**Product**
A six-axis compact industrial arm for benches and small assembly cells.

**Who needs it, and why**
Makers of small parts need to load machines, assemble and inspect in cells where a larger robot doesn't fit.

**Work**
- Payload: 4 kg at most, tool included, counted at the tool flange.
- Reach: 600 mm from the base axis to the wrist centre.
- Repeatability: within 0.05 mm.
- Speed: at least 400°/s on the three main axes and 500°/s on the three wrist axes.
- Swing: base 300° and elbow 250° in all; wrist tilt 120° each way.
- Duty: two shifts a day.

**Size and mass**
- No part of base or arm wider than 180 mm.
- Base no longer than 280 mm, without the cables' plugs.
- The last 25 mm behind the tool face no more than 65 mm across, to enter trays.
- At most 30 kg.

**Must fit**
- Table: stands upright on four M8 screws, 160 x 140 mm.
- Tools: ISO 9409-1-31.5-4-M5.
- A separate cabinet with 200 V servo drives, plugged in at the back.
- Nine user wires (nine-pin D-sub at the base) and two 4 mm air lines at 6 bar, led inside the arm to the forearm.

**Safety and care**
- Holds its pose when power fails, and knows its position when power returns.
- If a main axis overruns its limit at full speed with 4 kg, the arm is stopped before its links strike each other.
- Indoors, IP40.
- Belts and cables are renewed on site without soldering.

**Business**
- 800 a year.
- Middle price class: cost matters, but accuracy and slimness come first.
- Processes and suppliers are open.

---

### What 4 kg asks of each axis

I split the reach into a 100 mm shoulder offset, a 250 mm upper arm and 250 mm from elbow to wrist centre. The forearm runs 20 mm above the elbow axis, so full reach is 100 + 250 + √(250² + 20²) = 601 mm. The flange lies 65 mm further out.

At J2 the payload alone asks 4 × 9.81 × 0.566 = 22 N m. The links add about 25 N m by estimate. J1 carries no gravity, but turns about 3.4 kg m² at full stretch (estimate). Its 98 N m peak brings that to 450°/s (7.85 rad/s) in, at best, 7.85 × 3.4 / 98 = 0.27 s.

| Axis | Gravity, N m | Rated / peak, N m | Motor | Belt × reducer | Top speed |
|---|---|---|---|---|---|
| J1 | 0 | 39 / 98 | 400 W | 1.6 × 50 | 450°/s |
| J2 | 47 | 63 / 137 | 400 W | 1 × 80 | 450°/s |
| J3 | 19 | 23.5 / 56 | 150 W | 0.875 × 80 | 514°/s |
| J4 | 2.7 | 5 / 15 | 50 W | 1.30 × 50 | 552°/s |
| J5 | 2.7 | 4.8 / 12 | 50 W | 1.3 × 50 | 554°/s |
| J6 | 0, load centred | 4.8 / 12 | 50 W | 1 × 50 | 720°/s |

Speeds are at 6000 motor rpm. The gravity figures for J2 to J5 include estimated link masses.

### Staying slim and free of backlash

| Question | Chosen | Rejected | Why it loses |
|---|---|---|---|
| Reducers | strain wave | planetary, 1 arcmin of play | 0.00029 rad × 600 mm = 0.17 mm; the brief allows 0.05 |
| J2 motor | beside the axis, on a belt | on the axis | reaches 55 + 112 = 167 mm from the middle; with 74 mm on the other side, 241 mm wide |
| Elbow | forearm between two cheeks | forearm beside a single beam | a beam round the 108 mm J3 motor, plus a 104 mm forearm, is 212 mm |
| J6 motor | in the forearm, by belt and mitre gears | in the wrist | flange moves to 25 + 68 + 20.5 + 12 = 125.5 mm from J5: 4.9 N m of payload against 4.8 rated |
| Links | sand cast | die cast, or milled from solid | dies are dear for 800 sets; cutters can't reach the closed rooms round the motors |

Every axis therefore has a servo motor on a belt and a strain wave reducer. J6's mitre gears keep a little play, which its reducer divides by 50. The J1 motor stands in the base behind the column, which leaves the J1 axis hollow for cables.

### An elbow that folds through itself

J3 swings from −51° to 225°. At the far end the forearm passes between the upper arm's cheeks. Its covers reach 52 mm from the middle, so each cheek has a relief at 53.5 mm. The relief stays as cast, so the tolerances of castings and covers must still be set against these 1.5 mm; if they need more, it has to be milled deeper. Past 205° the controller holds J4 at a multiple of 90°. The root of the forearm's fork is a wedge, so that the wrist can tilt 135° each way.

### Joints that carry the torque

At J2, J3 and J5 the reducer's crossed roller bearing sits on one side, and a thin bearing supports the other. The far bearing slides on its sleeve or axle, so the two never fight endwise.

Each moving link is centred by a 2 mm pilot and clocked by one diamond pin. Friction under class 12.9 screws carries the torque. J3 has the least reserve: eight M4 at about 5 kN hold 8 × 5000 × 0.15 × 0.013 = 78 N m, 1.4 times its peak. Scatter in tightening and the settling of such short screws aren't in this sum, and must be worked out before release. Steel rings keep the J2 and J3 heads from sinking into the aluminium.

J2 needs the 80 to 1 set, because the 50 to 1 set of that size is rated at only 39 N m. Its wave generator then turns at 6000 rpm, too fast for grease. It runs in oil, with filler, level plug and drain in its cap. This suits an upright arm only.

The J6 gear set is housed at 50 mm diameter, which leaves a 2 mm wall in the 54 mm nose.

### Ends of travel

J1 has a steel dog between buffers, which meets a dowelled block. J2, J3 and J5 have hardened pins in arc grooves. J4 and J6 turn more than once round and have no hard stop. Only the controller's limit keeps J4 from overtwisting the harness; a safeguard for when that limit fails is still to be worked out.

J1 to J3 end on polyurethane. At a quarter of top speed J1 brings ½ × 3.4 × 1.96² = 6.5 J. Its buffers are sized to take this within 10°, which must be tested. At full speed it brings sixteen times that, and the slim joints have no stroke for it. Before release, J1 to J3 need a safety-rated monitor that brakes each axis to a quarter of top speed or less before it meets its buffers. It will cost speed near the ends of travel, and perhaps stronger brakes, and must be tested from full speed with 4 kg. Even at its 98 N m peak, J1 needs ½ × 3.4 × (7.85² − 1.96²) / 98 = 1.0 rad, or 57°, to slow that far. Still to be worked out are the angle at which each axis must start to brake, the torque of its brake and the sensors that the monitor reads. The model doesn't have this monitor yet.

### Materials and processes at 800 a year

| Pieces | Material | Process | What it asks of the shape |
|---|---|---|---|
| Base, shoulder, upper arm, elbow, forearm, wrist housing | aluminium A356 | sand cast, milled, painted | 1° draft, 2 mm stock, openings for cores (the wrist needs none) |
| J4 housing | aluminium 6061-T6 | milled | cutter access from back, front and chin |
| Seven covers | ABS | injection moulded | 2.2 mm wall, 3° draft (1° in the screw slots) |
| Six motor plates | steel S235 | laser cut, tapped | flat, slotted |
| Saddle, two lids, connector plate | steel DC01 | laser cut; saddle bent | straight bends |
| Shafts, caps, support sleeves, clamp rings, stub axle, retainer | steel C45 | turned; shaft journals ground, J2 and J3 seal tracks induction hardened | round, cross holes few |
| Stop block and dog | 42CrMo4 | milled | a face to grip |
| Tool flange | stainless 303 | turned, polished | standard face |
| Cable sleeves | acetal | turned | smooth flared bores |
| Six buffers; fork plug | TPU; NBR | moulded | draws straight from its mould |
| Battery board | FR4 | etched, assembled | flat |

Motors, gear sets, belts, pulleys, bearings, seals, connectors and fittings are bought.

### Cables that live inside

One harness rises through J1, passes the hollow sleeves at J2 and J3 and the bore of J4, and ends in the forearm. No wire crosses J5 or J6. It has a coil under J1, a loop for J3 and a coil behind J4, each between two ties. It flexes as on about 17 mm radius by estimate. That is just over 7.5 diameters of its 2.2 mm cables (16.5 mm), and tight for the air tubes. Half a millimetre on an estimate doesn't prove the cables' life: a flex test must, or the loops have to grow.

The socket leads end in plug pairs inside the base, so the harness is changed without soldering.

### Building and servicing

1. Bolt J1's reducer and motor unit into the base, then add the shoulder.
2. Hold the upper arm in the shoulder's fork. Push the reducer in from the right, and the bearing and sleeve from the left.
3. Repeat at the elbow, then add the J4 module and the forearm.
4. Thread the harness, then fit the wrist, built on the bench.
5. Close the connector plate, set each zero with a 3 mm gauge pin, and fit the covers.

Slotted motor plates tension the belts, and the joint pulleys have no rims, so belts slip over them. The J1 and J4 belts surround the harness, so a new one goes over the harness's unplugged end. The stop pins are tapped for a puller, since they lock the hubs in their forks.

### Check against the brief

| Target | Verdict |
|---|---|
| 4 kg | met in static torque on every axis; strength and stiffness of castings and bearings to be tested |
| 600 mm reach | met, 601 mm |
| 0.05 mm repeatability | to be tested |
| 400 and 500°/s | met by gearing, slowest are 450 and 552°/s; with full load to be tested |
| Swing 300°, 250°, ±120° | met: 340°, 276°, ±135° |
| 180 mm wide | met: base 156, arm 148 mm |
| Base 280 mm long | met, 248 mm over its sockets |
| Nose 65 mm | met, 55 mm |
| 30 kg | met, 27 kg |
| Table, tool, cabinet, wires and air | met in fit; the air tubes' tight bends at the elbow are to be tested |
| Holds pose, knows position | spring brakes on all axes and battery-backed absolute encoders; holding to be tested |
| Full-speed overrun | **missed**: buffers are sized for a quarter of top speed |
| IP40 | open: a 1 mm wire can enter the 3 mm J1 gauge hole in the shoulder's skirt, which needs a plug; the joints' gaps are to be tested |
| Service without soldering | met for belts and arm harness; the short socket leads are soldered, so they are changed with their sockets |
| Two shifts | not shown: life of gear sets, bearings and belts to be worked out, then tested with the harness |
| Middle price | not costed |

Trade-offs I accept:
- The harness is a wearing part.
- A 4 kg load may sit only about 50 mm ahead of the flange before J5 exceeds its rating.
- Tilting J5 turns J6 by a fiftieth of the angle. The controller turns J6 back by as much, which takes at most 554 / 50 = 11°/s of its 720°/s.

design.py (build123d, millimetres) builds the pieces and their assembly, and ends with product, the parts list, where each made piece names the folder of its shop programs. Its other words: bodies: what moves as one, the first standing still; joins: how the copies of a body hold; joints: a tree, each at 0 in the pose drawn; couples: gears, screws, belts and cables; order: each copy with the way it comes from, and how far; show: about six seconds of the product at work; stands: false if it is held, hung or bolted down; mounted: what a wall, door or bench holds; yearly: how many are made in a year; spec: the ratings, loads, sizes and flows of such a product; drives: what moves each axis; tools: tool points with their payload; harnesses: wires and cables with their ends, holds and runs, cut to length. Part 1 of 4:

FILE: design.py
"""Six-axis bench arm, 4 kg, 600 mm to the wrist centre: cast links, belt-driven strain wave reducers, moulded covers."""
import math
from collections import defaultdict, namedtuple
from contextlib import contextmanager
from functools import cache

from build123d import *


# ---- Axes. Each link has its own frame: x forward, y to the robot's left, z up.
J2_X, J2_Z, UPPER, ELBOW, FORE, NOSE = 100, 320, 250, 20, 250, 65
POSE = {"J1": 52, "J2": 16, "J3": -17, "J4": 0, "J5": -60, "J6": 0}
# The controller's limits. It also keeps the wrist off the base and the upper arm, and past J3 = 205 it holds J4 at a multiple of 90 degrees.
RANGE = {"J1": (-170, 170), "J2": (-160, 65), "J3": (-51, 225), "J4": (-200, 200), "J5": (-135, 135), "J6": (-360, 360)}
J2_AT, J3_AT, J4_AT, J5_AT, CENTRE = (J2_X, J2_Z), (0, UPPER), (0, ELBOW), (FORE, 0), (0, 0)

# ---- Shop sizes
DRAFT, STOCK, LEAD_IN = 1, 2, 0.5  # castings: draft and machining stock; chamfer of a seat
EDGE_BREAK = 0.3  # the programs break the open edges of the castings' milled faces, which are drawn square
FIT, SLIDE, FLOAT = 0.03, 0.01, 0.3  # play of a pilot; of a floating bearing on its journal, and along it
PILOT = 2  # depth to which a reducer's output enters its link
TIGHT, K5, DRIVEN = 0.01, 0.005, 0.03  # interference of a bearing in steel and on a ground journal; of pins and bearings in aluminium
SLIP = 0.02  # play of an outer ring in a G7 seat
WALL, COVER_DRAFT, COVER_ROUND = 2.2, 3, 1.5  # moulded covers
PITCH = {3: 0.5, 4: 0.7, 5: 0.8, 6: 1, 8: 1.25, 10: 1.5}
CLEAR = {3: 3.4, 4: 4.5, 5: 5.5, 6: 6.6, 8: 9}
HEAD = {3: 5.5, 4: 7, 5: 8.5, 6: 10}

# An outline is a list of circles (u, v, r), anticlockwise, joined by their tangents; r < 0 is a hollow.
# ---- Base
FOOT_BACK, FOOT_FRONT, FOOT_HALF, FOOT_T, FOOT_RELIEF, RELIEF_HALF = -128, 66, 78, 14, 4.5, 50
FOOT_BOLTS = [(x, y) for x in (-110, 50) for y in (-70, 70)]  # M8 on 160 x 140
FOOT_SEAT, FOOT_DATUM = (16, 1), (42, 1)  # cast seats for the bolts: diameter, depth; datum face in front: half width, height
FOOT_DOWELS = [(-30, -70), (-30, 70)]
BASE_R, BASE_WALL, BASE_BACK, DECK, BASE_TOP, BASE_FLOOR, BASE_CEILING = 61.5, 12, -160, 146, 164, 14, 139.5
BASE_PLAN = [(0, 0, BASE_R), (-154, BASE_R - 10, 10), (-154, 10 - BASE_R, 10)]
J1_LEDGE = 121  # seat of the motor plate
HATCH = (-131, -64, -47, 47)
HATCH_SCREWS = [(x, y) for x in (-148, -72) for y in (-52, 52)]
SUMP = (-140, 24, -36, 36)  # opening in the underside, through which a hand reaches the J1 pulley and the harness
SUMP_SCREWS = [(x, y) for x in (-135, -62, 11) for y in (-42, 42)]
PANEL_WINDOW = (-41, 41, 18, 134)
PANEL_SCREWS = [(y, z) for y in (-47, 47) for z in (22, 76, 130)]
EARTH_BOSS, EARTH_SPOTS = (-140, -129), [(-34, 25), (34, 25)]  # two bosses behind the window, for the supply's earth and the arm's
PLUG_ANGLE, PLUG_Z, PLUG_THREAD, PLUG_CORE = 62, 143, 9, 11  # two plugged M6 threads for a user's bracket
PLUG_FACE, PLUG_BOSS = 62, 16  # each in a raised boss: its reach and diameter

# ---- Shoulder
DRUM_R, LOBE = 60, (21, 240, 56)
SHOULDER_SIDE = [(*J2_AT, DRUM_R), (-4, 339, -45), LOBE, (132, 203, -60)]
SHOULDER_GAP, SHOULDER_WEB, SHOULDER_RIM, SHOULDER_FACE = 43.5, 51, 59, 74
SKIRT_R, SKIRT_Z, SHOULDER_FLOOR, SADDLE_Z, SADDLE_HALF = 58, 174, 194, 258, 36
SADDLE_FOOT, SADDLE_KNEE, SADDLE_RISE, SADDLE_FALL, SADDLE_PEAK, SADDLE_TOE = -52, -37, 42, 25, 291, 69
SADDLE_SCREWS = [(-46, -10), (-46, 10)]
FRONT_RIB, REAR_LUG = (61, 206, 9), (-63, 194, 219, 9)  # on the column: reach, heights, half width
SCOOP_AT, SCOOP_R = (128, 200), 76
SHOULDER_SCREWS = {-1: [(80, 370), (155, 312), (106, 266), (66, 213), (36, 191), (-30, 232), (-14, 277), (41, 312)],
                   1: [(148, 291), (63, 210), (-20, 271), (52, 347)]}

# ---- Upper arm
HUB_HALF, UPPER_GAP, UPPER_WEB, UPPER_RIM, UPPER_FACE, CHEEK_R = 42.5, 45.3, 53, 60, 72, 47
NECK_HALF, DRUM_LAND = 40, 2 * DRUM_R + 3  # the drum and the shoulder's cheeks beside it are milled to a gap of 1; the neck stays as cast, 3.5 from the cheeks
NECK_WALL, NECK_RIGHT, NECK_LEFT, HUB_WALL, UPPER_TRAY = 6.5, -33, 35.5, 11, 51.3
GROOVE_BACK = (82, 29)  # bore and face of the ring of metal behind the J2 stop groove
NECK = [(0, 0, DRUM_R), (56, 65, -25), (-17, 85, 48), (-5, 117, 14), (-38, 74, 20)]
# The forearm folds back into a relief inside each cheek: its reach along and over the elbow, its depth, and the wall behind it
FOLD_FROM, FOLD_OVER, FOLD_GAP, FOLD_WALL = 91, 74.5, 53.5, 4.5
CHEEK = {-1: [(16, 77, 13), (229, 140, -200), (*J3_AT, CHEEK_R), (188, 140, 250), (-41, 82, 15)],
         1: [(-17, 110, 46), (229, 140, -200), (*J3_AT, CHEEK_R), (237, 135, 300)]}
UPPER_SCREWS = {-1: [(4, 292), (41, 240), (29, 184), (24, 130), (21, 72), (-50, 79), (-56, 132), (-52, 188), (-43, 243)],
                1: [(38, 268), (24, 130), (-57, 118), (-42, 255)]}

# ---- Elbow
ELBOW_HALF, ELBOW_WALL, ELBOW_BACK, ELBOW_FRONT, COLLAR_FRONT, ELBOW_COVER_BACK = 39.5, 4.5, -49, 61, 94, -62
ELBOW_BOTTOM, ELBOW_TOP, ELBOW_BACK_TOP, ELBOW_CHAMFER, CHIN_Z, CHIN_T = -62, 60, 52, 11, -24, 3
ELBOW_BOSS, ELBOW_BOSS_D = 43.5, 93  # a round boss toward each cheek
ROOF_SCREWS, ROOF_SEAT = [(22, 0), (-4, -11), (-4, 11)], 54.5  # blanked M4 threads for a user's bracket
FLANK_SCREWS = [(37.5, 35), (31, 41)]  # and two on the left flank
COLLAR_SCREWS = {4: [(-30, 50), (30, 50)], 3: [(-22, -57.5), (22, -57.5)]}
COLLAR_DOWELS = [(-35, -14), (0, -58)]  # a diamond pin and a round dowel
ELBOW_SCREWS = [(-24, 47), (24, 47), (-22, -57), (22, -57)]

# ---- Forearm and wrist
FORE_BACK, FORE_WALL, FORK_GAP, FORE_RIM, FORE_FACE, FORE_BULGE = 95, 101.5, 28.5, 33, 45, 52
FORE_SIDE = [(FORE_BACK + 7, -41, 7), (160, 14, 60), (*J5_AT, 33), (264, 0, 24), (*J5_AT, 33), (FORE_BACK + 7, 31, 7)]
BULGE_FROM, BULGE_TO, BULGE_END = 111, 189, 216
BULGE_BEVELS, BULGE_SLOPE = (-33, 25), 30  # heights at which the left bulge falls away
BELLY_BOSS = (110, 128, -51, 9)  # from, to, underside, half width
FORK_APEX, FORK_WALL, FORK_PORT = 209, 3.5, 42  # the root of the fork is a wedge, so that the wrist can fold back
PLUG_EAR = (11, 4)  # diameter and height
FORE_SCREWS = {-1: [(118, 33), (178, 31), (228, 30), (284, 0), (232, -32), (186, -38), (132, -43), (99, -2)],
               1: [(100, 33), (186, 31), (234, 29), (284, 0), (234, -31), (180, -39), (100, -43)]}
FORE_PAD, AIR_PORTS, LAMP_AT = 36.5, [(135, -12), (135, 6)], (113, 8)  # two air lines
PAD_T, PAD_PLAN = 8, (100, 143, -20, 16)  # boss under the roof for their M8 threads
USER_AT, USER_SIZE = (137, 23), (14, 15, 16)  # user socket on the left side
USER_FLANGE, USER_WINDOW, USER_PITCH, USER_HEADER = (16, 5, 1.5), (9, 4), 25, (6.1, 1.5, 2.5)  # half sizes and depths; its spigot holds a JST SH 11 header
USER_SCOOP, USER_FLOOR = [(126, 12), (205, 20), (205, 60), (126, 60)], 40.5
WRIST_R, WRIST_HALF, NOSE_R, NOSE_END, J6_SEAT, WRIST_WALL = 31, 27.5, 27, 50, 32.5, -6
NOSE_LUG = (26, 31, 7)  # above and below the root of the nose: reach, height, half width
FLANGE_D, FLANGE_T, FLANGE_NECK = 55, 4, 37.5
TOOL_PCD, TOOL_BORE, TOOL_PIN, TOOL_PILOT, TOOL_STEP = 31.5, 20, 5, 40, 6  # ISO 9409-1-31.5-4-M5

# ---- Drives
# The motors have the standard 60 and 40 mm frames, and are ordered with short keyed shafts.
Servo = namedtuple("Servo", "watts torque side corner pilot pcd screw flange shaft stator brake cap_d cap grams")
SERVO_400 = Servo(400, 1.27, 60, 39.5, 50, 70, 5, 7, 14, 62, 26, 48, 15, 1750)
SERVO_150 = Servo(150, 0.48, 40, 26.8, 30, 46, 3, 5, 8, 62, 15, 26, 22, 850)
SERVO_50 = Servo(50, 0.16, 40, 26.8, 30, 46, 3, 5, 8, 36, 15, 26, 8, 500)
ENCODER_BASE, SHAFT_SHOULDER = 9, 2.5
# Shafts of 8 mm and more drive by a DIN 6885 A key (3 wide on 8 mm, as servo motors have it), the 6 mm ones by a flat in a D-shaped bore.
KEY, KEY_PLAY, FLAT = {8: (3, 1.8), 10: (3, 1.8), 12: (4, 2.5), 14: (5, 3)}, 0.2, 0.5  # shaft: width of the key, and its depth in the shaft
MOTOR_KEY = {"J1": 10, "J2": 10, "J3": 8, "J4": 8, "J5": 6, "J6": 6}  # lengths
PULLEY_KEY, CAM_KEY = {"J2": 10, "J3": 8}, {"J2": 14, "J3": 10}
END_SCREW, END_GRIP, END_GAP = {8: 3, 10: 4, 14: 4}, 8, 0.2  # shaft: the screw that clamps its pulley to the shoulder; its length; the shaft ends short of its washer
END_WASHER = {3: (3.2, 9, 0.8), 4: (4.3, 16, 1)}
SET_SCREW = {6: 3, 10: 4, 12: 5}  # shaft: the set screw that holds a hub endwise

# The reducers are catalogue gear sets, which their maker houses with a crossed roller bearing to these sizes; J1's is a catalogue unit with a pin hole and a slot added.
Hollow = namedtuple("Hollow", "size ratio torque od ft pcd n screw body depth outz length bore shaft outd opcd on om ind ipcd grams")
HOLLOW = {"J1": Hollow(25, 50, 39, 115, 9, 102, 12, 4, 90, 25.5, 23, 55.5, 29, 35, 76, 57, 12, 4, 42, 35.5, (1428, 420, 200)),
          "J4": Hollow(17, 50, 11, 75, 7, 68.5, 8, 3, 62, 17, 19, 43.5, 19, 23, 50, 36, 8, 3, 32, 25.5, (480, 170, 70))}
J1_FACE, J4_FACE = BASE_TOP + HOLLOW["J1"].outz, FORE_BACK + PILOT
J4_SEAT = J4_FACE - HOLLOW["J4"].outz

Cup = namedtuple("Cup", "series size ratio torque od length mouth teeth pcd n screw outd hub proud opcd on om shaft bearing pilot grams")
CUP = {"J2": Cup("standard", 25, 80, 63, 85, 44, 66, 10, 77, 12, 4, 56, 16, 3, 38, 8, 6, 12, "6801", "6800", (850, 340, 240)),
       "J3": Cup("high-torque", 17, 80, 29, 62, 34, 45, 6.5, 55, 8, 3, 40, 11, 3, 26, 8, 4, 10, "6800", "686", (375, 110, 65)),
       "J5": Cup("short high-torque", 14, 50, 4.8, 50, 19, 37, 4, 44, 6, 3, 34, 7.5, 2.5, 27, 6, 3, 6, "686", "684", (125, 50, 28)),
       "J6": Cup("short high-torque", 14, 50, 4.8, 50, 20.5, 37, 4, 44, 6, 3, 34, 9, 3, 13.5, 6, 3, 6, "686", None, (130, 62, 28))}
# The pilot centres each link on its reducer's output, and one diamond pin clocks it. The pin is pressed into the bare link, so that no press force
# passes a bearing; its head slides into the output, and is relieved toward the axis. Class 12.9 screws carry the torque by friction: at 0.15, and
# tightened to 2 (M3; button heads 1.2), 4 (M4) and 15 N m (M6), they hold 256, 285, 78, 72, 24 and 20 N m at J1 to J6, 1.4 times the peak or more.
Dowel = namedtuple("Dowel", "d length head pcd angle")
DOWEL = {"J1": Dowel(5, 12, 5, 57, 15), "J2": Dowel(5, 12, 5, 38, 22.5), "J3": Dowel(3, 8, 4, 26, 22.5),
         "J4": Dowel(3, 8, 4, 36, 67.5), "J5": Dowel(3, 8, 4, 27, 30), "J6": Dowel(3, 8, 4, 27, 90)}
DIAMOND_PLAY, DIAMOND_LAND, DIAMOND_WAIST, DOWEL_END = 0.04, 0.8, 0.7, 0.5  # the head's play, its two lands, its width as a share of the pin; room beyond a pin's end
HUB_PLATE, CLAMP_RING = {"J2": 8, "J3": 4.5}, {"J2": (49, 25, 3), "J3": (33, 18, 2)}  # a hub's wall, and the steel ring between it and the screws' heads
# J2 runs in oil, as its 6000 rpm are over the limit for grease. The level lies 17 under the axis, at the lowest balls and clear of the lip seal;
# the drain lies 1 over the floor of the sump, under the belt; the filler takes a vent plug.
OIL_CIRCLE, OIL_THREAD, OIL_ANGLES = 59, 5, {"filler": 90, "level": 330, "drain": 285}  # angles in the shoulder's side view
MOUTH, CAP_T, CAP_FLANGE, CAP_GRIP, CAP_PLAY = 2, 10, 4, 7, 0.07  # depth of a reducer's pilot bore; bearing caps of J2 and J3
CAP = {"J2": (102, 93.5, 19, 3), "J3": (75, 68.5, 16, 4)}  # flange, bolt circle, diameter and width of the seal
# Each seal runs on an induction hardened and ground track of its input shaft, whose keyways and thread stay soft
SEAL_Z, TRACK_OVER, TRACK_DEPTH, TRACK_HRC = 2 - CAP_T, 1, 1, 52  # the seal's shoulder in the cap; the track runs past the seal at both ends
GLAND, GLAND_DEPTH = 2.6, 0.8  # groove of a 1 mm O-ring: over its bore, and deep
WRIST_CAP_D, WRIST_CAP_FLANGE, STUB_D, STUB_END = 51, 2, 33, 19
# All ball bearings have rubber seals (2RS), which keep the grease in the wrist; each is drawn as two rings
# The small ones have C3 clearance (8 to 23 um at least), and only one ring of each is pressed: 4 um are lost on a journal, 9 in a seat.
BEARING = {"6801": (12, 21, 5), "6800": (10, 19, 5), "686": (6, 13, 5), "684": (4, 9, 4)}
Support = namedtuple("Support", "bore od width kn grams port seat start")
SUPPORT = {"J2": Support(65, 85, 10, 11.9, 128, 50, 40.5, 45), "J3": Support(50, 65, 7, 6.1, 52, 34, ELBOW_BOSS, 47),
           "J5": Support(30, 42, 7, 2.9, 25, 35, None, WRIST_HALF - 7)}
# The controller brakes each axis ahead of its limit; the stops begin half a degree past it. J4 and J6 turn more than once round, and have none.
# At J1 a dog, hung in the shoulder between two buffers, meets a dowelled block; at J2, J3 and J5 a hardened pin meets the ends of an arc groove.
# The buffers of J1 to J3 are 64 Shore D polyurethane, with room to bulge. They bear the drives' peak torque at 20, 29 and 33 MPa, and take 4 kg
# at full reach and a quarter of top speed (6.5, 4.3 and 1.4 J) within 10, 3 and 3 degrees, before the links meet. After a faster crash they are renewed.
Stop = namedtuple("Stop", "d length r angle depth width buffer")
STOP = {"J2": Stop(10, 24, 50, 45, 10, 12.5, 10), "J3": Stop(8, 16, 38.5, 87, 6, 9.6, 7), "J5": Stop(4, 10, 26, 55, 5, 4.6, 0)}
# The stop pins lock the hubs in their forks and can't be driven through, so they are pull-out dowels DIN 7979 D, with the thread outward.
PULL = {"J2": (6, 10), "J3": (5, 8), "J5": (3, 4.5)}  # thread, depth
OVERRUN, BUFFER_HIGH = 0.5, {"J1": 20, "J2": STOP["J2"].depth, "J3": STOP["J3"].depth}
DOG_X, DOG_TIP, DOG_PIVOT, DOG_PIN = -45.75, 179.7, 212, (6, 28)
DOG_WIDE, DOG_HEAD, DOG_THICK, DOG_TOE, DOG_POCKET, DOG_BUFFER = 8, 12, 11, 5.6, (5.75, 19, 5.2), 8  # the pocket's half sizes and corner; the buffers' width
BLOCK_R, BLOCK_FOOT, BLOCK_BODY, BLOCK_HEIGHT, BLOCK_LUG, BLOCK_DOWEL = 50.3, 4, 6.2, 11.5, 7, (6, 20, 4)  # the dowel's diameter, its length, and its length in the block
BLOCK_SLOT = 0.5  # the dowel passes the reducer's flange in a slot, so much longer toward the axis and away from it; the slot's flanks take the blow
# Homing: at an axis's zero a gauge pin goes through a reamed hole in each of its two links. J1's lies level, through the skirt into the stop block.
HOME_D, HOME_DEPTH, J1_HOME = 3, 4, (6, 176.5)
HOME = {"J2": (50, 270), "J3": (38.5, 190), "J4": (35, 135), "J5": (28, 235), "J6": (22, 90)}  # radius, angle
MITRE_M, MITRE_Z, MITRE_FACE, MITRE_HUB, MITRE_BACK, MITRE_SET = 0.8, 20, 3.5, 11, 16, 13
MITRE_SPACER = (6, 8, 3)  # between gear and bearing: it takes the thrust, and its grade sets the backlash

# pitch, width, teeth of belt, joint pulley and motor pulley, height of the belt over the motor's face, motor, its plate, the plate's screws and slots
Belt = namedtuple("Belt", "pitch width teeth driven driver height motor plate screw ears")
BELT = {"J1": Belt(3, 9, 110, 56, 35, 11, SERVO_400, 5, 5, [(20, 39), (-20, 39), (-20, -39), (20, -39)]),
        "J2": Belt(3, 9, 115, 40, 40, 11, SERVO_400, 5, 4, [(36.5, 0), (0, 36.5), (-36.5, 0), (-4, -36.5)]),
        "J3": Belt(3, 6, 133, 28, 32, 9.3, SERVO_150, 3, 4, [(27, -6), (-6, 25), (-26.5, -14)]),
        "J4": Belt(2, 6, 107, 60, 46, 9.3, SERVO_50, 3, 3, [(24.5, -15.8), (-9.5, 37.5), (-15, 28)]),  # a driver reaches all three from the elbow's back
        "J5": Belt(2, 4, 111, 39, 30, 6.3, SERVO_50, 3, 3, [(26.5, 0), (0, 26.5), (-26.5, 0), (0, -26.5)]),
        "J6": Belt(2, 4, 174, 48, 48, 6.3, SERVO_50, 3, 3, [(26, -12), (26, 2), (0, 26.5)])}
TOOTH = {3: (0.8, 0.38, 1.15, 1.0, 0.5), 2: (0.38, 0.25, 0.75, 0.6, 0.35)}  # back, land, depth, half width at root and tip
Sleeve = namedtuple("Sleeve", "end bore tube seat flange t screws")
SLEEVE = {"J1": Sleeve(116, 22.5, 27.4, 30, 49, 2, [(-21, 0), (21, 0)]), "J4": Sleeve(44, 16, 18, 20, 30, 2.5, [(-12.5, 0), (12.5, 0)])}
WASHER = {3: (3.2, 7, 0.5), 4: (4.3, 9, 0.8), 5: (5.3, 10, 1)}
LOCK_WASHER = {3: (3.2, 6, 0.4), 4: (4.3, 8, 0.5)}
POST = 12  # pillars of the J4 motor plate
PANEL_T, LID_T, SADDLE_T, SADDLE_BEND = 3, 2, 1.2, 1.5
# Tie mounts of the harness and earth screws: link, axis, level of the wall, its side, place of the screw, direction to the tie or of the wire,
# and the far face if the thread is tapped from there
Fixing = namedtuple("Fixing", "link axis level side spot toward mouth", defaults=[None])
MOUNT = {"floor": Fixing("shoulder", "Z", SHOULDER_FLOOR + STOCK, 1, (12, 42), (-1, 0, 0), J1_FACE - PILOT), "cheek": Fixing("shoulder", "Y", SHOULDER_WEB - 1, 1, (25, 290), (1, 0, -3)),
         "crotch": Fixing("upper arm", "Y", UPPER_TRAY, 1, (17, 144), (-1, 0, 0)), "elbow": Fixing("elbow", "X", -23, -1, (-5, -47), (0, 4, 3))}
FORE_POST = Fixing("forearm", "Y", FORK_GAP, -1, (114, 16), (1, 0, 0), FORE_RIM)
INLET_BOND = Fixing("base", "X", EARTH_BOSS[0], -1, EARTH_SPOTS[0], (0, 1, 0))
BOND = [Fixing("base", "X", EARTH_BOSS[0], -1, EARTH_SPOTS[1], (0, 0, 1)), Fixing("shoulder", "Y", SHOULDER_RIM - 3, 1, (74, 275), (-1, 0, 0)), Fixing("upper arm", "Y", UPPER_TRAY, 1, (-28, 184), (2, 0, -1)),
        Fixing("elbow", "X", ELBOW_BACK, -1, (-30, 36), (0, 1, -2)), Fixing("forearm", "Y", FORK_GAP, -1, (108, 23), (0, 0, -1), FORE_RIM)]
MOUNT_FOOT, MOUNT_TOP, MOUNT_REACH, TIE_POSTS, TIE_POST = 1.5, 4, 11, [(33, 0), (-45, 41)], 45
BOARD, BOARD_Z, BOARD_HOLES, BOARD_POST = (72, 34, 1.6), 114, [(x, y) for x in (-31.5, 31.5) for y in (-12.5, 12.5)], 10
BOARD_SOCKET, HOLDER_HOLES = (0, -12.5), [(-23.2, 6), (23.2, -6)]
POWER_AT, SIGNAL_AT, DSUB_AT, AIR_INLETS, EARTH_AT = (-18, 46), (22, 46), (-18, 80), [(14, 80), (32, 80)], (4, 25)


def frame(origin, z, x):
    return Plane(origin=origin, x_dir=x, z_dir=z).location


def slant(angle):
    """A direction in a link's side view."""
    return math.cos(math.radians(angle)), 0, math.sin(math.radians(angle))


X, Y, Z = Vector(1, 0, 0), Vector(0, 1, 0), Vector(0, 0, 1)
LINK = {"base": Rot(0, 0, -POSE["J1"]), "shoulder": Pos(0, 0, 0)}
LINK["upper arm"] = Pos(J2_X, 0, J2_Z) * Rot(0, -POSE["J2"], 0)
LINK["elbow"] = LINK["upper arm"] * Pos(0, 0, UPPER) * Rot(0, -POSE["J3"], 0)
LINK["forearm"] = LINK["elbow"] * Pos(0, 0, ELBOW) * Rot(POSE["J4"], 0, 0)
LINK["wrist"] = LINK["forearm"] * Pos(FORE, 0, 0) * Rot(0, -POSE["J5"], 0)
LINK["flange"] = LINK["wrist"] * Rot(POSE["J6"], 0, 0)


def pitch_radius(belt, teeth):
    return teeth * belt.pitch / math.tau


def centres(belt):
    """The distance between the pulleys at which the belt is taut."""
    r1, r2, c = pitch_radius(belt, belt.driven), pitch_radius(belt, belt.driver), 100
    for _ in range(8):
        a = math.asin((r1 - r2) / c)
        c = (belt.pitch * belt.teeth - r1 * (math.pi + 2 * a) - r2 * (math.pi - 2 * a)) / (2 * math.cos(a))
    return c


BELT_SLANT, FOLD = {"J2": 224.5, "J3": 268.5}, RANGE["J3"][1] + 1  # a screw of each bearing cap lies midway between the belt's spans
# Each belt stage in its link: origin on the joint's axis, level with the motor's face; z toward the belt, x toward the motor.
STAGE = {"J1": frame((0, 0, J1_LEDGE), Z, -X), "J2": frame((J2_X, -SHOULDER_WEB, J2_Z), -Y, slant(BELT_SLANT["J2"])),
         "J3": frame((0, -UPPER_WEB, UPPER), -Y, slant(BELT_SLANT["J3"])), "J4": frame((ELBOW_FRONT - POST - BELT["J4"].plate, 0, ELBOW), X, -Z) * Rot(0, 0, 14.2),
         "J5": frame((FORE, -FORE_RIM, 0), -Y, -X), "J6": frame((FORE, FORE_RIM, 0), Y, slant(189.5))}
SOCKETS_FACE = {"J1": X, "J2": slant(155), "J3": slant(FOLD), "J4": Z, "J5": slant(135), "J6": Z}
MOTOR = {j: frame((at * Pos(centres(BELT[j]), 0, 0)).position, at.z_axis.direction, SOCKETS_FACE[j]) for j, at in STAGE.items()}
# Each reducer in the link that holds it; z points to its output.
REDUCER = {"J1": Pos(0, 0, BASE_TOP) * Rot(0, 0, 15), "J2": frame((J2_X, CAP_T - CAP_FLANGE - SHOULDER_WEB, J2_Z), Y, slant(BELT_SLANT["J2"])),
           "J3": frame((0, CAP_T - CAP_FLANGE - UPPER_WEB, UPPER), Y, slant(BELT_SLANT["J3"])), "J4": frame((J4_SEAT, 0, ELBOW), X, Y) * Rot(0, 0, 22.5),
           "J5": frame((FORE, -FORK_GAP, 0), Y, X), "J6": frame((J6_SEAT, 0, 0), X, Z)}
OUTPUT_Y = {j: round(REDUCER[j].position.Y + CUP[j].length, 3) for j in ("J2", "J3", "J5")}
# Each output in the link that it drives.
OUTPUT = {"J1": REDUCER["J1"], "J4": frame((J4_SEAT, 0, 0), X, Y) * Rot(0, 0, 22.5), "J6": REDUCER["J6"],
          **{j: frame((0, y - CUP[j].length, 0), Y, Z) for j, y in OUTPUT_Y.items()}}
OUTPUT_FACE = {**{j: h.outz for j, h in HOLLOW.items()}, **{j: c.length for j, c in CUP.items()}}


# ======================================================================== Sketching and machining
def on(axis, level):
    """The sketch plane across an axis; its coordinates are (y, z), (x, z) or (x, y)."""
    return {"X": Plane.YZ.offset(level), "Y": Plane.XZ.offset(-level), "Z": Plane.XY.offset(level)}[axis]


def ring(pcd, count, start=0, at=CENTRE):
    turns = [math.radians(start + 360 * k / count) for k in range(count)]
    return [(at[0] + pcd / 2 * math.cos(t), at[1] + pcd / 2 * math.sin(t)) for t in turns]


def seen(axis, place, points):
    """Points or circles of a placed piece, in the sketch coordinates of its link."""
    spots = [on(axis, 0).to_local_coords((place * Pos(p[0], p[1], 0)).position) for p in points]
    return [(round(s.X, 4), round(s.Y, 4), *p[2:]) for s, p in zip(spots, points)]


def box(u0, u1, v0, v1, r=0):
    return [(u0 + r, v0 + r, r), (u1 - r, v0 + r, r), (u1 - r, v1 - r, r), (u0 + r, v1 - r, r)]


def around(at, half_u, half_v, r=0):
    return box(at[0] - half_u, at[0] + half_u, at[1] - half_v, at[1] + half_v, r)


def disc(at, d):
    return [(*at, d / 2)]


def grown(outline, by):
    return [(u, v, r + by) for u, v, r in outline]


def cornered(points, r):
    """The outline of an anticlockwise polygon with rounded corners."""
    out = []
    for a, b, c in zip([points[-1], *points], points, [*points[1:], points[0]]):
        p, q = (Vector(*a) - Vector(*b)).normalized(), (Vector(*c) - Vector(*b)).normalized()
        centre = Vector(*b) + (p + q) * (r / abs(p.cross(q).Z))
        out.append((centre.X, centre.Y, math.copysign(r, q.cross(p).Z)))
    return out


def arcs(outline):
    """Each circle with the angle of the outward normal where its arc starts, and the arc's sweep."""
    normals = [math.atan2(b[1] - a[1], b[0] - a[0]) - math.acos((a[2] - b[2]) / math.dist(a[:2], b[:2])) for a, b in zip(outline, [*outline[1:], outline[0]])]
    return [(*c, normals[k - 1], (normals[k] - normals[k - 1]) % math.tau - math.tau * (c[2] < 0)) for k, c in enumerate(outline)]


def face_of(outline):
    if len(outline) == 1:
        return Face(Wire.make_circle(outline[0][2], Plane((*outline[0][:2], 0))))
    spans = [[Vector(u + r * math.cos(a + sweep * f), v + r * math.sin(a + sweep * f)) for f in (0, 0.5, 1)] for u, v, r, a, sweep in arcs(outline)]
    edges = []
    for span, following in zip(spans, [*spans[1:], spans[0]]):
        if (span[0] - span[2]).length > 1e-6:
            edges.append(Edge.make_three_point_arc(*span))
        edges.append(Edge.make_line(span[2], following[0]))
    return Face(Wire(edges))


def along_edge(outline, inset, near):
    """Places at an even distance inside an outline, each with the direction to the edge."""
    corners = [(u + r * math.cos(a + sweep * k / 90), v + r * math.sin(a + sweep * k / 90), a + sweep * k / 90) for u, v, r, a, sweep in arcs(grown(outline, -inset)) for k in range(91)]
    path = [(p[0] + (q[0] - p[0]) * k / n, p[1] + (q[1] - p[1]) * k / n, p[2]) for p, q in zip(corners, [*corners[1:], corners[0]])
            for n in [math.ceil(math.dist(p[:2], q[:2]))] for k in range(n)]
    return [(round(u, 1), round(v, 1), a) for u, v, a in (min(path, key=lambda p: math.dist(p[:2], spot)) for spot in near)]


def pad(axis, outline, start, end, draft=0, mode=Mode.ADD):
    """Extrudes an outline from one level to another."""
    plane, way = on(axis, start), {"X": X, "Y": Y, "Z": Z}[axis] * math.copysign(1, end - start)
    sketch = face_of(outline if plane.z_dir.dot(way) > 0 else [(u, -v, r) for u, v, r in outline[::-1]])
    solid = extrude(sketch, amount=abs(end - start), taper=draft, mode=Mode.PRIVATE).solid()
    add(solid.moved(frame(plane.origin, way, plane.x_dir)), mode=mode)


def hollow(axis, outline, start, end, draft=0):
    return pad(axis, outline, start, end, draft, Mode.SUBTRACT)


def lean(depth, draft=DRAFT):
    return abs(depth) * math.tan(math.radians(draft))


def slab(outline, half, true_at=0, mode=Mode.ADD):
    """A body drafted both ways from the parting at y = 0, with the outline's size at y = true_at."""
    for side in (-1, 1):
        pad("Y", grown(outline, lean(true_at)), 0, side * half, DRAFT, mode)


def turn(profile, mode=Mode.ADD):
    """Revolves a profile of (r, z) about z."""
    return revolve(Face(Wire.make_polygon([(r, 0, z) for r, z in profile])), Axis.Z, mode=mode)


# A machined feature, from its mouth (top) to its floor along an axis.
# face, pocket: where is an outline. bore, seat (H7, with a lead-in), back (faced from behind, through a bore), drill, ream, tap: where lists centres.
# groove: where is (radius, from, to) about the origin.
Cut = namedtuple("Cut", "kind axis top floor where d", defaults=[0])


def machine(cuts):
    """Takes the machined features out of the part that is being built."""
    for cut in cuts:
        depth, down = abs(cut.top - cut.floor), math.copysign(1, cut.floor - cut.top)
        if cut.kind in ("face", "pocket"):
            hollow(cut.axis, cut.where, cut.top - down, cut.floor)
        elif cut.kind == "groove":
            with BuildSketch(mode=Mode.PRIVATE) as slot:
                SlotArc(Edge.make_circle(cut.where[0], start_angle=cut.where[1], end_angle=cut.where[2]), cut.d)
            extrude(on(cut.axis, cut.top) * slot.sketch_local.face(), amount=depth, both=True, mode=Mode.SUBTRACT)
        else:
            r, lead = cut.d / 2, LEAD_IN * (cut.kind == "seat" and depth > 1)
            profile = [(0, 0), (r + lead, 0), *([(r, lead)] if lead else []), (r, depth), (0, depth)]
            if cut.kind == "tap":  # the core drill goes three pitches deeper
                core, end = r - PITCH[cut.d] / 2, depth + 3 * PITCH[cut.d]
                profile[-1:] = [(core, depth), (core, end), (0, end)]
            tool, way = turn(profile, Mode.PRIVATE).solid(), {"X": X, "Y": Y, "Z": Z}[cut.axis] * down
            add([tool.moved(Plane(on(cut.axis, cut.top).from_local_coords(tuple(p[:2])), z_dir=way).location) for p in cut.where], mode=Mode.SUBTRACT)


# ======================================================================== Cast links
def plate_outline(joint):
    """A motor plate, in its motor's coordinates."""
    if joint == "J1":
        return box(-31, 31, -46, 46, 6)
    if joint == "J2":
        return disc(CENTRE, 85)
    ears = [(*e, BELT[joint].screw + 1.7) for e in BELT[joint].ears]
    a, b, c, d = [(*p, 4) for p in ring(SERVO_50.pcd, 4, 45)]
    return {"J3": [ears[0], a, *ears[1:], c, d], "J4": [ears[0], a, *ears[1:], c], "J5": [ears[0], a, *ears[1:3], c, ears[-1]],
            "J6": [*ears[:2], (14, 14, 4.3), ears[2], b, (-10, -10, 10), d]}[joint]


def motor_window(joint, play=1.5):
    half = BELT[joint].motor.side / 2 + play
    outline = seen("Y", MOTOR[joint], box(-half, half, -half, half, 5.2))
    return outline[::-1] if joint == "J6" else outline


def plate_threads(joint, axis, top, floor):
    return Cut("tap", axis, top, floor, seen(axis, MOTOR[joint], BELT[joint].ears), BELT[joint].screw)


def stop_spot(joint, at=CENTRE):
    return ring(2 * STOP[joint].r, 1, STOP[joint].angle, at)[0]


def home_spot(joint, at=CENTRE):
    return ring(2 * HOME[joint][0], 1, HOME[joint][1], at)


def dowel_spot(joint):
    return ring(DOWEL[joint].pcd, 1, DOWEL[joint].angle)


def dowel_hole(joint, axis, top, floor):
    return Cut("ream", axis, top, floor, seen(axis, OUTPUT[joint], dowel_spot(joint)), DOWEL[joint].d - 2 * TIGHT)


def buffer_angle(stop):
    """From the centre of the pin, as it meets the buffer, to that of the groove's end."""
    return math.degrees((stop.buffer + (stop.d - stop.width) / 2) / stop.r)


def groove_ends(joint):
    """The angles of a stop groove's two centres; the buffers fill its round ends."""
    stop, (low, high) = STOP[joint], RANGE[joint]
    more = OVERRUN + buffer_angle(stop)
    return stop.angle - high - more, stop.angle - low + more


def stop_cuts(joint, half):
    stop = STOP[joint]
    return [Cut("groove", "Y", half, half - stop.depth, (stop.r, *groove_ends(joint)), stop.width), Cut("ream", "Y", half, half - HOME_DEPTH, home_spot(joint), HOME_D)]


def cheek_cuts(joint, at, rim, web, gap):
    """A fork's right cheek takes the reducer's cap, its left one the support bearing, the stop pin and the homing pin."""
    cup, (flange, pcd, *_), far, pin = CUP[joint], CAP[joint], SUPPORT[joint], STOP[joint].d
    face = far.start + far.width
    return [Cut("bore", "Y", -rim, -web, [at], flange + 1), Cut("seat", "Y", -web, 1 - gap, [at], cup.od + 0.5),
            Cut("tap", "Y", -web, 0.5 - gap, seen("Y", REDUCER[joint], ring(pcd, 8)), cup.screw),
            Cut("bore", "Y", rim, face, [at], far.od + 11.5), Cut("bore", "Y", rim, face, [stop_spot(joint, at)], pin + 2),
            Cut("seat", "Y", face, far.start, [at], far.od - DRIVEN), Cut("bore", "Y", far.start, gap - 1, [at], far.od - 4),
            Cut("ream", "Y", face, gap - 1, [stop_spot(joint, at)], pin - DRIVEN),
            Cut("bore", "Y", rim, face, home_spot(joint, at), HOME_D + 5), Cut("ream", "Y", face, gap - 1, home_spot(joint, at), HOME_D)]


def hub_cuts(joint, half, thread):
    """The hub between a fork's cheeks: room and pilot for the reducer on the right; port, sleeve threads and stop groove on the left."""
    cup, far, face, wall = CUP[joint], SUPPORT[joint], OUTPUT_Y[joint], HUB_PLATE[joint]
    floor, bolts = face - PILOT, seen("Y", OUTPUT[joint], ring(cup.opcd, cup.on))
    return [Cut("bore", "Y", -half, floor, [CENTRE], cup.od + 3), Cut("seat", "Y", floor, face, [CENTRE], cup.outd),
            *([Cut("bore", "Y", half, far.seat, [CENTRE], far.bore + 2)] if far.seat < half else []),
            Cut("seat", "Y", far.seat, far.seat - HUB_WALL, [CENTRE], far.port), Cut("bore", "Y", face + wall + STOCK, face + wall, [CENTRE], far.port - 0.4),
            Cut("drill", "Y", face, face + wall + STOCK, bolts, CLEAR[cup.om]), dowel_hole(joint, "Y", face, face + wall + STOCK),
            Cut("tap", "Y", far.seat, far.seat - thread, ring(far.port + 7, 6), 3), *stop_cuts(joint, half)]


def fixing(c):
    return frame(on(c.axis, c.level).from_local_coords(c.spot), {"X": X, "Y": Y, "Z": Z}[c.axis] * c.side, c.toward)


WALL_CUTS = defaultdict(list)
for c in (*MOUNT.values(), FORE_POST, INLET_BOND, *BOND):
    WALL_CUTS[c.link].append(Cut("tap", c.axis, c.mouth, c.level + c.side / 2, [c.spot], 4) if c.mouth else Cut("tap", c.axis, c.level, c.level - 7 * c.side, [c.spot], 4))

# Holes across the round outer faces are drilled in a jig: index dots, plugged threads, the J1 homing hole and the stop dog's pivot.
Jig = namedtuple("Jig", "kind at out d depth")
DOT, DOT_X, DRUM_PLUG, NECK_PLUG, GREASE_X = (2.5, 0.4), 44, (-60, 20), (-58.7, 28, 58), 13
JIG = {"shoulder": [Jig("drill", (J2_X + DRUM_R, 48, J2_Z), X, *DOT), Jig("drill", (REAR_LUG[0] + 3, REAR_LUG[3], REAR_LUG[1] + 8), Y, *DOT),
                    Jig("ream", (FRONT_RIB[0], *J1_HOME), X, HOME_D, 8), Jig("ream", (REAR_LUG[0], 0, DOG_PIVOT), -X, DOG_PIN[0] - DRIVEN, DOG_PIN[1] + 1)],
       "upper arm": [Jig("drill", Vector(slant(25)) * CHEEK_R + (0, 49, UPPER), slant(25), *DOT), Jig("tap", Vector(slant(DRUM_PLUG[0])) * DRUM_R + Y * DRUM_PLUG[1], slant(DRUM_PLUG[0]), 6, 9),
                     Jig("tap", NECK_PLUG, -X, 6, 9)],
       "forearm": [Jig("drill", (FORE, (FORK_GAP + FORE_RIM) / 2, 33), Z, *DOT), Jig("tap", (sum(BELLY_BOSS[:2]) / 2, 0, BELLY_BOSS[2]), -Z, 6, 10)],
       "wrist": [*(Jig("drill", (DOT_X, y, z), (0, y, z), *DOT) for y, z in ring(2 * NOSE_R, 6)), Jig("tap", (GREASE_X, 0, -NOSE_LUG[1]), -Z, 6, 24)]}  # the thread leads grease to the mitre gears


def jig_drill(link):
    for hole in JIG[link]:
        with Locations(Plane(hole.at, z_dir=hole.out)):
            Cylinder(hole.d / 2, 2 * (min(hole.depth, PLUG_CORE) if hole.kind == "tap" else hole.depth), mode=Mode.SUBTRACT)
            if hole.kind == "drill":
                with Locations((0, 0, -hole.depth)):
                    Cone(0, hole.d / 2, 0.3 * hole.d, align=(Align.CENTER, Align.CENTER, Align.MAX), mode=Mode.SUBTRACT)
            if hole.kind == "tap" and hole.depth > PLUG_CORE:
                Cylinder((hole.d - PITCH[hole.d]) / 2, 2 * hole.depth, mode=Mode.SUBTRACT)


SIDE_THREADS = [Rot(0, 0, side * PLUG_ANGLE) * frame((PLUG_FACE, 0, PLUG_Z), X, Z) for side in (-1, 1)]


@cache
def base_form():
    with BuildPart() as form:
        pad("Z", box(FOOT_BACK, FOOT_FRONT, -FOOT_HALF, FOOT_HALF, 9), -STOCK, FOOT_T, 2 * DRAFT)
        fillet(form.edges().group_by(Axis.Z)[-1], 2)
        for spot in FOOT_BOLTS:
            hollow("Z", disc(spot, FOOT_SEAT[0]), FOOT_T, FOOT_T - FOOT_SEAT[1], 20)
        pad("Z", box(FOOT_FRONT - 8, FOOT_FRONT + FOOT_DATUM[1] + STOCK, -FOOT_DATUM[0], FOOT_DATUM[0], 2), -STOCK, FOOT_T, DRAFT)
        pad("Z", BASE_PLAN, -STOCK, DECK + STOCK, DRAFT)
        pad("Z", disc(CENTRE, 2 * SKIRT_R + 0.8), DECK, BASE_TOP + STOCK, DRAFT)
        flare = [(BASE_R - 2, FOOT_T - 1), (BASE_R + 3, FOOT_T - 1), (BASE_R + 3, FOOT_T), (BASE_R + 0.5, FOOT_T + 3), (BASE_R - 2, FOOT_T + 14)]
        revolve(Face(Wire.make_polygon([(r, 0, z) for r, z in flare])), Axis.Z)
        with Locations(*SIDE_THREADS):
            Cone(PLUG_BOSS / 2 + 2, PLUG_BOSS / 2, 6, align=(Align.CENTER, Align.CENTER, Align.MAX))
    return form.part


@cache
def base_core():
    with BuildPart() as core:
        pad("Z", [(0, 0, BASE_R - BASE_WALL - 1), (-147, BASE_R - BASE_WALL - 7, 6), (-147, BASE_WALL + 7 - BASE_R, 6)], BASE_FLOOR, BASE_CEILING)
        fillet(core.edges().group_by(Axis.Z)[0] + core.edges().group_by(Axis.Z)[-1], 3)
        for y0, y1 in ((-60, -32.5), (32.5, 60)):  # ledges for the motor plate
            hollow("Z", box(HATCH[0] + 2, HATCH[1] - 1, y0, y1, 4), J1_LEDGE - 10, J1_LEDGE + STOCK)
        pad("Z", disc(CENTRE, HOLLOW["J1"].body - 2 * STOCK), BASE_CEILING - 1, BASE_TOP + STOCK)
        pad("Z", grown(box(*HATCH, 6.5), -STOCK), BASE_CEILING - 1, DECK + STOCK)
        pad("Z", box(*SUMP, 10), -STOCK, BASE_FLOOR + 1)
        for y, z in EARTH_SPOTS:
            hollow("X", [(y, z, 5), (1.5 * y, z, 5)], EARTH_BOSS[0] - STOCK, EARTH_BOSS[1])
    return core.part


BLOCK_AT, BLOCK_Z = (BLOCK_R, 0), BASE_TOP + HOLLOW["J1"].ft
BLOCK_DOWEL_Z = BLOCK_Z + BLOCK_DOWEL[2] - BLOCK_DOWEL[1]
BASE_CUTS = [
    Cut("face", "Z", -2 * STOCK, 0, box(-166, FOOT_FRONT + 4, -FOOT_HALF - 1, FOOT_HALF + 1)),
    Cut("pocket", "Z", 0, FOOT_RELIEF, box(-150, FOOT_FRONT + 16, -RELIEF_HALF, RELIEF_HALF, 11)),
    Cut("pocket", "Z", 0, FOOT_T + 1, box(FOOT_FRONT + FOOT_DATUM[1], FOOT_FRONT + 24, -RELIEF_HALF - 5, RELIEF_HALF + 5, 11)),
    Cut("drill", "Z", 0, FOOT_T + 1, FOOT_BOLTS, CLEAR[8]), Cut("ream", "Z", 0, FOOT_T + 1, FOOT_DOWELS, 6),
    Cut("tap", "Z", FOOT_RELIEF, BASE_FLOOR + 0.5, SUMP_SCREWS, 3), Cut("tap", "Z", FOOT_RELIEF, BASE_FLOOR + 0.5, TIE_POSTS, 4),
    Cut("face", "Z", BASE_TOP + STOCK, BASE_TOP, box(-60, 60, -60, 60)), Cut("pocket", "Z", DECK + STOCK, DECK, box(-176, -60, -72, 72, 11)),
    Cut("seat", "Z", BASE_TOP, BASE_CEILING - 2, [CENTRE], HOLLOW["J1"].body), Cut("tap", "Z", BASE_TOP, BASE_TOP - 9, seen("Z", REDUCER["J1"], ring(HOLLOW["J1"].pcd, HOLLOW["J1"].n)), 4),
    Cut("ream", "Z", BASE_TOP, BLOCK_DOWEL_Z, [BLOCK_AT], BLOCK_DOWEL[0] - DRIVEN),
    Cut("pocket", "Z", DECK, J1_LEDGE, box(*HATCH, 6.5)), plate_threads("J1", "Z", J1_LEDGE, J1_LEDGE - 10.5), Cut("tap", "Z", DECK, DECK - 7, HATCH_SCREWS, 3),
    Cut("face", "X", BASE_BACK - 4, BASE_BACK, box(-62, 62, 0, DECK + 1)), Cut("pocket", "X", BASE_BACK, BASE_BACK + 8, box(*PANEL_WINDOW, 6.5)),
    Cut("tap", "X", BASE_BACK, BASE_BACK + 8, PANEL_SCREWS, 4), Cut("bore", "X", EARTH_BOSS[0] - STOCK, EARTH_BOSS[0], EARTH_SPOTS, 11), *WALL_CUTS["base"]]


def make_base():
    with BuildPart() as base:
        add(base_form())
        add(base_core(), mode=Mode.SUBTRACT)
        machine(BASE_CUTS)
        with Locations(*SIDE_THREADS):
            Cylinder(3, 2 * PLUG_THREAD, mode=Mode.SUBTRACT)
            Cylinder(2.5, 2 * PLUG_CORE, mode=Mode.SUBTRACT)
    return base.part


BLOCK_SCREWS = [ring(HOLLOW["J1"].pcd, 1, side * 180 / HOLLOW["J1"].n)[0] for side in (-1, 1)]
BLOCK_PLAN = [(*BLOCK_SCREWS[0], 4), (*BLOCK_AT, 4.5), (*BLOCK_SCREWS[1], 4)]
BLOCK_MIDDLE, BLOCK_TOP = (box(BLOCK_AT[0] - 4.7, BLOCK_AT[0] + 3.5, -half, half, 0.5) for half in (9, BLOCK_LUG / 2))
BLOCK_CUTS = [Cut("drill", "Z", BLOCK_HEIGHT, -0.5, BLOCK_SCREWS, 4.3), Cut("ream", "Z", 0, BLOCK_DOWEL[2] + 0.2, [BLOCK_AT], BLOCK_DOWEL[0]),
              Cut("ream", "X", BLOCK_AT[0] + 4.5, BLOCK_AT[0] + 3.5 - HOME_DEPTH, [(J1_HOME[0], J1_HOME[1] - BLOCK_Z)], HOME_D)]


def make_j1_stop_block():
    with BuildPart() as block:  # under two of the reducer's screws; the dowel takes the blow
        pad("Z", BLOCK_PLAN, 0, BLOCK_FOOT)
        pad("Z", BLOCK_MIDDLE, BLOCK_FOOT, BLOCK_BODY)
        pad("Z", BLOCK_TOP, BLOCK_BODY, BLOCK_HEIGHT)
        machine(BLOCK_CUTS)
    return block.part


DOG_SIDE = [(1 - DOG_WIDE / 2, DOG_TIP + 1, 1), (DOG_WIDE / 2 - 1, DOG_TIP + 1, 1), (DOG_WIDE / 2 + 5.5, DOG_PIVOT - 7, -5.5), (0, DOG_PIVOT, DOG_HEAD / 2), (-DOG_WIDE / 2 - 5.5, DOG_PIVOT - 7, -5.5)]
DOG_BACK, DOG_FRONT = DOG_X - DOG_THICK / 2, DOG_X + DOG_THICK / 2
DOG_CUTS = [Cut("pocket", "X", DOG_FRONT, DOG_BACK + DOG_TOE, box(-12, 12, DOG_TIP - 6, J1_FACE - PILOT, 5.5)),  # its toe passes the reducer's housing
            Cut("ream", "X", DOG_FRONT, DOG_BACK - 0.5, [(0, DOG_PIVOT)], DOG_PIN[0] + FIT)]


def make_j1_stop_dog():
    with BuildPart() as dog:
        pad("X", DOG_SIDE, DOG_BACK, DOG_FRONT)
        machine(DOG_CUTS)
    return dog.part


def saddle_line():
    """The ridge over the J2 motor, from the knee of the saddle to its toe."""
    peak = SADDLE_KNEE + (SADDLE_PEAK - SADDLE_Z) / math.tan(math.radians(SADDLE_RISE))
    return [(SADDLE_KNEE, SADDLE_Z), (peak, SADDLE_PEAK), (SADDLE_TOE, SADDLE_PEAK - lean(SADDLE_TOE - peak, SADDLE_FALL))]


@cache
def shoulder_column():
    with BuildPart() as column:
        turn([(0, SKIRT_Z - 5), (SKIRT_R, SKIRT_Z - STOCK), (SKIRT_R, 205), (SKIRT_R - 5, SADDLE_Z + STOCK), (0, SADDLE_Z + STOCK)])
    return column.part


@cache
def shoulder_form():
    with BuildPart() as form:
        slab(SHOULDER_SIDE, SHOULDER_RIM + STOCK, SHOULDER_RIM)
        add(shoulder_column())
        slab(box(SKIRT_R - 8, FRONT_RIB[0], SKIRT_Z - STOCK, FRONT_RIB[1], 1), FRONT_RIB[2])
        slab(box(REAR_LUG[0], 10 - SKIRT_R, *REAR_LUG[1:3], 2), REAR_LUG[3])
    return form.part


SHOULDER_FORK = box(-75, 185, 221, 405, 20)

@cache
def shoulder_fork():
    """The space between the cheeks, above the motor housing."""
    knee, peak, toe = saddle_line()
    with BuildPart() as housing:
        slab(grown([LOBE], -0.1), 50, SHOULDER_RIM)
        hollow("Y", box(-60, 100, SADDLE_Z + STOCK, 320), -50, 50)
        pad("Y", cornered([(knee[0], 245), (toe[0], 245), toe, peak, knee], 3), -50, 50)
        hollow("Y", box(-60, 100, SADDLE_Z + STOCK, 320), -SADDLE_HALF - 0.5, SADDLE_HALF + 0.5)
        add(shoulder_column())
    with BuildPart() as fork:
        slab(SHOULDER_FORK, SHOULDER_GAP)
        add(housing.part, mode=Mode.SUBTRACT)
        for side in (-1, 1):
            hollow("Y", disc(J2_AT, DRUM_LAND), side * (SHOULDER_GAP - STOCK), side * SHOULDER_WEB)
    return fork.part


def cheek_pocket(outline, screws, lands, floor, top):
    """The cored tray in a cheek: inside the rim, round the screw bosses and the lands that get machined."""
    with BuildPart() as tray:
        pad("Y", grown(outline, -5.5), floor, top)
        for land in [*lands, *(disc(p[:2], 10.4) for p in screws)]:
            hollow("Y", land, floor, top)
    return tray.part


SHOULDER_SPOTS = {side: along_edge(SHOULDER_SIDE, 5, near) for side, near in SHOULDER_SCREWS.items()}


@cache
def shoulder_core():
    knee, peak, toe = saddle_line()
    top = SHOULDER_RIM + STOCK
    with BuildPart() as core:
        room = cornered([(-8, SHOULDER_FLOOR + STOCK), (44, SHOULDER_FLOOR + STOCK), (68, 222), (68, toe[1] - 4), (peak[0] + 1, peak[1] - 4.5), (-27, 260), (-28, 222)], 6)
        pad("Y", room, -SHOULDER_GAP - 0.5, SHOULDER_WEB + 1)
        pad("Z", box(-35, 40, -35, 35, 24), SHOULDER_FLOOR + STOCK, SADDLE_Z + STOCK)
        pad("Z", box(20, 64, -SADDLE_HALF - 0.5, SADDLE_HALF + 0.5), SADDLE_Z - 8, SADDLE_Z + STOCK)
        pad("Y", grown(motor_window("J2"), -STOCK), -top, 0)
        pad("Z", disc(CENTRE, SLEEVE["J1"].seat - 2 * STOCK), SKIRT_Z - 6, SHOULDER_FLOOR + 3)
        pad("Z", disc(CENTRE, 100), SKIRT_Z - 6, J1_FACE - PILOT - STOCK)
        pad("Y", disc(J2_AT, CUP["J2"].od - 2 * STOCK), -top, STOCK - SHOULDER_GAP)
        pad("Y", disc(J2_AT, SUPPORT["J2"].od - 8), SHOULDER_GAP - STOCK, top)
        add(cheek_pocket(SHOULDER_SIDE, SHOULDER_SPOTS[-1], [], -SHOULDER_WEB - STOCK, -top))
        add(cheek_pocket(SHOULDER_SIDE, SHOULDER_SPOTS[1], [], SHOULDER_WEB - 1, top))
        with BuildSketch(on("Y", SHOULDER_RIM - 3)):  # ring for the support bearing
            with Locations(J2_AT):
                Circle(STOP["J2"].r + 9)
                Circle(SUPPORT["J2"].od / 2 - 4, mode=Mode.SUBTRACT)
        extrude(amount=10, mode=Mode.SUBTRACT)
    return core.part


J1_BOLTS = seen("Z", OUTPUT["J1"], ring(HOLLOW["J1"].opcd, HOLLOW["J1"].on))
SHOULDER_CUTS = [
    *(Cut("face", "Y", side * (SHOULDER_RIM + STOCK), side * SHOULDER_RIM, grown(SHOULDER_SIDE, 2)) for side in (-1, 1)),
    *(Cut("tap", "Y", side * SHOULDER_RIM, side * (SHOULDER_RIM - 8), SHOULDER_SPOTS[side], 4) for side in (-1, 1)),
    *cheek_cuts("J2", J2_AT, SHOULDER_RIM, SHOULDER_WEB, SHOULDER_GAP - STOCK),
    *(Cut("back", "Y", side * (SHOULDER_GAP - STOCK - 1), side * SHOULDER_GAP, [J2_AT], DRUM_LAND + 3) for side in (-1, 1)),
    Cut("bore", "Y", -SHOULDER_RIM, -SHOULDER_WEB, seen("Y", MOTOR["J2"], [CENTRE]), 88),
    Cut("pocket", "Y", -SHOULDER_WEB, -SHOULDER_GAP, motor_window("J2")), plate_threads("J2", "Y", -SHOULDER_WEB, -SHOULDER_GAP + 0.5),
    Cut("face", "Z", SKIRT_Z - 3, SKIRT_Z, box(-60, 62, -60, 60)), Cut("bore", "Z", SKIRT_Z, J1_FACE - PILOT, [CENTRE], 111),
    Cut("seat", "Z", J1_FACE - PILOT, J1_FACE, [CENTRE], HOLLOW["J1"].outd), Cut("bore", "Z", J1_FACE, J1_FACE + 2, [CENTRE], HOLLOW["J1"].shaft + 2),
    Cut("seat", "Z", J1_FACE + 2, SHOULDER_FLOOR + 3, [CENTRE], SLEEVE["J1"].seat), Cut("tap", "Z", J1_FACE, SHOULDER_FLOOR + 3, SLEEVE["J1"].screws, 3),
    Cut("drill", "Z", J1_FACE, SHOULDER_FLOOR + 3, J1_BOLTS, CLEAR[4]), dowel_hole("J1", "Z", J1_FACE, SHOULDER_FLOOR + 3),
    Cut("pocket", "Z", SADDLE_Z + STOCK, SADDLE_Z, box(-125, 115, -SADDLE_HALF, SADDLE_HALF, 32)), Cut("tap", "Z", SADDLE_Z, SADDLE_Z - 6, SADDLE_SCREWS, 3),
    Cut("drill", "Z", SHOULDER_FLOOR + STOCK, SHOULDER_FLOOR, [CENTRE], 50), Cut("bore", "Z", SHOULDER_FLOOR + STOCK, SHOULDER_FLOOR, J1_BOLTS, 12),
    Cut("pocket", "Z", J1_FACE - PILOT, DOG_PIVOT + DOG_HEAD / 2 + 0.5, around((DOG_X, 0), *DOG_POCKET)),
    *WALL_CUTS["shoulder"]]


def make_shoulder():
    with BuildPart() as shoulder:
        add(shoulder_form())
        add(shoulder_fork(), mode=Mode.SUBTRACT)
        add(shoulder_core(), mode=Mode.SUBTRACT)
        machine(SHOULDER_CUTS)
        jig_drill("shoulder")
    return shoulder.part


UPPER_SPOTS = {side: along_edge(CHEEK[side], 5, near) for side, near in UPPER_SCREWS.items()}


@cache
def upper_arm_neck():
    with BuildPart() as neck:
        slab(NECK, NECK_HALF, HUB_HALF)
        fillet(neck.edges().group_by(Axis.Y)[0] + neck.edges().group_by(Axis.Y)[-1], 2)
        slab(disc(CENTRE, 2 * DRUM_R), HUB_HALF + STOCK, SHOULDER_RIM)
    return neck.part


@cache
def upper_arm_form():
    with BuildPart() as form:
        add(upper_arm_neck())
        for side in (-1, 1):
            pad("Y", grown(CHEEK[side], lean(UPPER_RIM - NECK_HALF + 3)), side * (NECK_HALF - 3), side * (UPPER_RIM + STOCK), DRAFT)
        hollow("Y", disc(CENTRE, CUP["J2"].od - 1), -HUB_HALF - STOCK, OUTPUT_Y["J2"] - PILOT - STOCK, 2 * DRAFT)
    return form.part


UPPER_FORK = box(-90, 75, 58, UPPER + 72, 20)
FOLD_RELIEF = seen("Y", frame((0, 0, UPPER), -Y, slant(FOLD)), box(FOLD_FROM, 176, -10, FOLD_OVER, 8))


@cache
def upper_arm_fork():
    """The space between the cheeks, round the neck."""
    with BuildPart() as fork:
        slab(UPPER_FORK, UPPER_GAP)
        pad("Y", FOLD_RELIEF, -FOLD_GAP, FOLD_GAP)
        slab(NECK, UPPER_RIM, HUB_HALF, Mode.SUBTRACT)
    return fork.part


@cache
def upper_arm_core():
    top, floor, land = UPPER_RIM + STOCK, UPPER_TRAY, FOLD_GAP + FOLD_WALL
    with BuildPart() as core:
        pad("Y", grown(NECK, -NECK_WALL), NECK_RIGHT, NECK_LEFT)
        fillet(core.edges().group_by(Axis.Y)[0] + core.edges().group_by(Axis.Y)[-1], 3)
        hollow("Y", disc(CENTRE, 2 * DRUM_R - 9), -HUB_HALF, OUTPUT_Y["J2"] + HUB_PLATE["J2"] + STOCK)
        hollow("Y", disc(CENTRE, 2 * DRUM_R - 1), GROOVE_BACK[1], HUB_HALF)
        pad("Y", disc(CENTRE, GROOVE_BACK[0]), GROOVE_BACK[1], HUB_HALF - HUB_WALL, 45)
        pad("Y", disc(CENTRE, SUPPORT["J2"].port - 2 * STOCK), GROOVE_BACK[1], HUB_HALF + STOCK)
        pad("Y", grown(motor_window("J3"), -STOCK), -top, 0)
        pad("Y", cornered([(-49, 85), (-24, 69), (0, 74), (19, 97), (2, 124), (-12, 118)], 9), 0, top)
        pad("Y", disc(J3_AT, CUP["J3"].od - 2 * STOCK), -top, -UPPER_GAP)
        pad("Y", disc(J3_AT, SUPPORT["J3"].od - 8), UPPER_GAP, top)
        add(cheek_pocket(CHEEK[-1], UPPER_SPOTS[-1], [], -UPPER_WEB - STOCK, -top))
        add(cheek_pocket(CHEEK[-1], UPPER_SPOTS[-1], [disc(J3_AT, 88), box(-70, 40, 60, 140)], -floor, -top))
        add(cheek_pocket(CHEEK[1], UPPER_SPOTS[1], [], SUPPORT["J3"].start + SUPPORT["J3"].width + STOCK, top))
        add(cheek_pocket(CHEEK[1], UPPER_SPOTS[1], [disc(J3_AT, 88)], floor, top))
        hollow("Y", grown(FOLD_RELIEF, FOLD_WALL), -land, land)
    return core.part


UPPER_ARM_CUTS = [
    *(Cut("face", "Y", side * (UPPER_RIM + STOCK), side * UPPER_RIM, grown(CHEEK[side], 2)) for side in (-1, 1)),
    *(Cut("tap", "Y", side * UPPER_RIM, side * (UPPER_RIM - 7.5), UPPER_SPOTS[side], 4) for side in (-1, 1)),
    *(Cut("bore", "Y", side * (HUB_HALF + STOCK), side * HUB_HALF, [CENTRE], DRUM_LAND + 1) for side in (-1, 1)),
    *cheek_cuts("J3", J3_AT, UPPER_RIM, UPPER_WEB, UPPER_GAP), *hub_cuts("J2", HUB_HALF, 6),
    Cut("pocket", "Y", -UPPER_RIM, -UPPER_WEB, grown(seen("Y", MOTOR["J3"], plate_outline("J3")), 1.3)),
    Cut("pocket", "Y", -UPPER_RIM, NECK_RIGHT + 1, motor_window("J3")), plate_threads("J3", "Y", -UPPER_WEB, 8 - UPPER_WEB),
    *(Cut("pocket", "Y", side * HUB_HALF, -side, box(-30, 30, -DRUM_R - 21.4, -DRUM_R - 0.4, 10.3)) for side in (-1, 1)),  # the gate is milled off under the drum
    *WALL_CUTS["upper arm"]]


def make_upper_arm():
    with BuildPart() as arm:
        add(upper_arm_form())
        add(upper_arm_fork(), mode=Mode.SUBTRACT)
        add(upper_arm_core(), mode=Mode.SUBTRACT)
        machine(UPPER_ARM_CUTS)
        jig_drill("upper arm")
    return arm.part
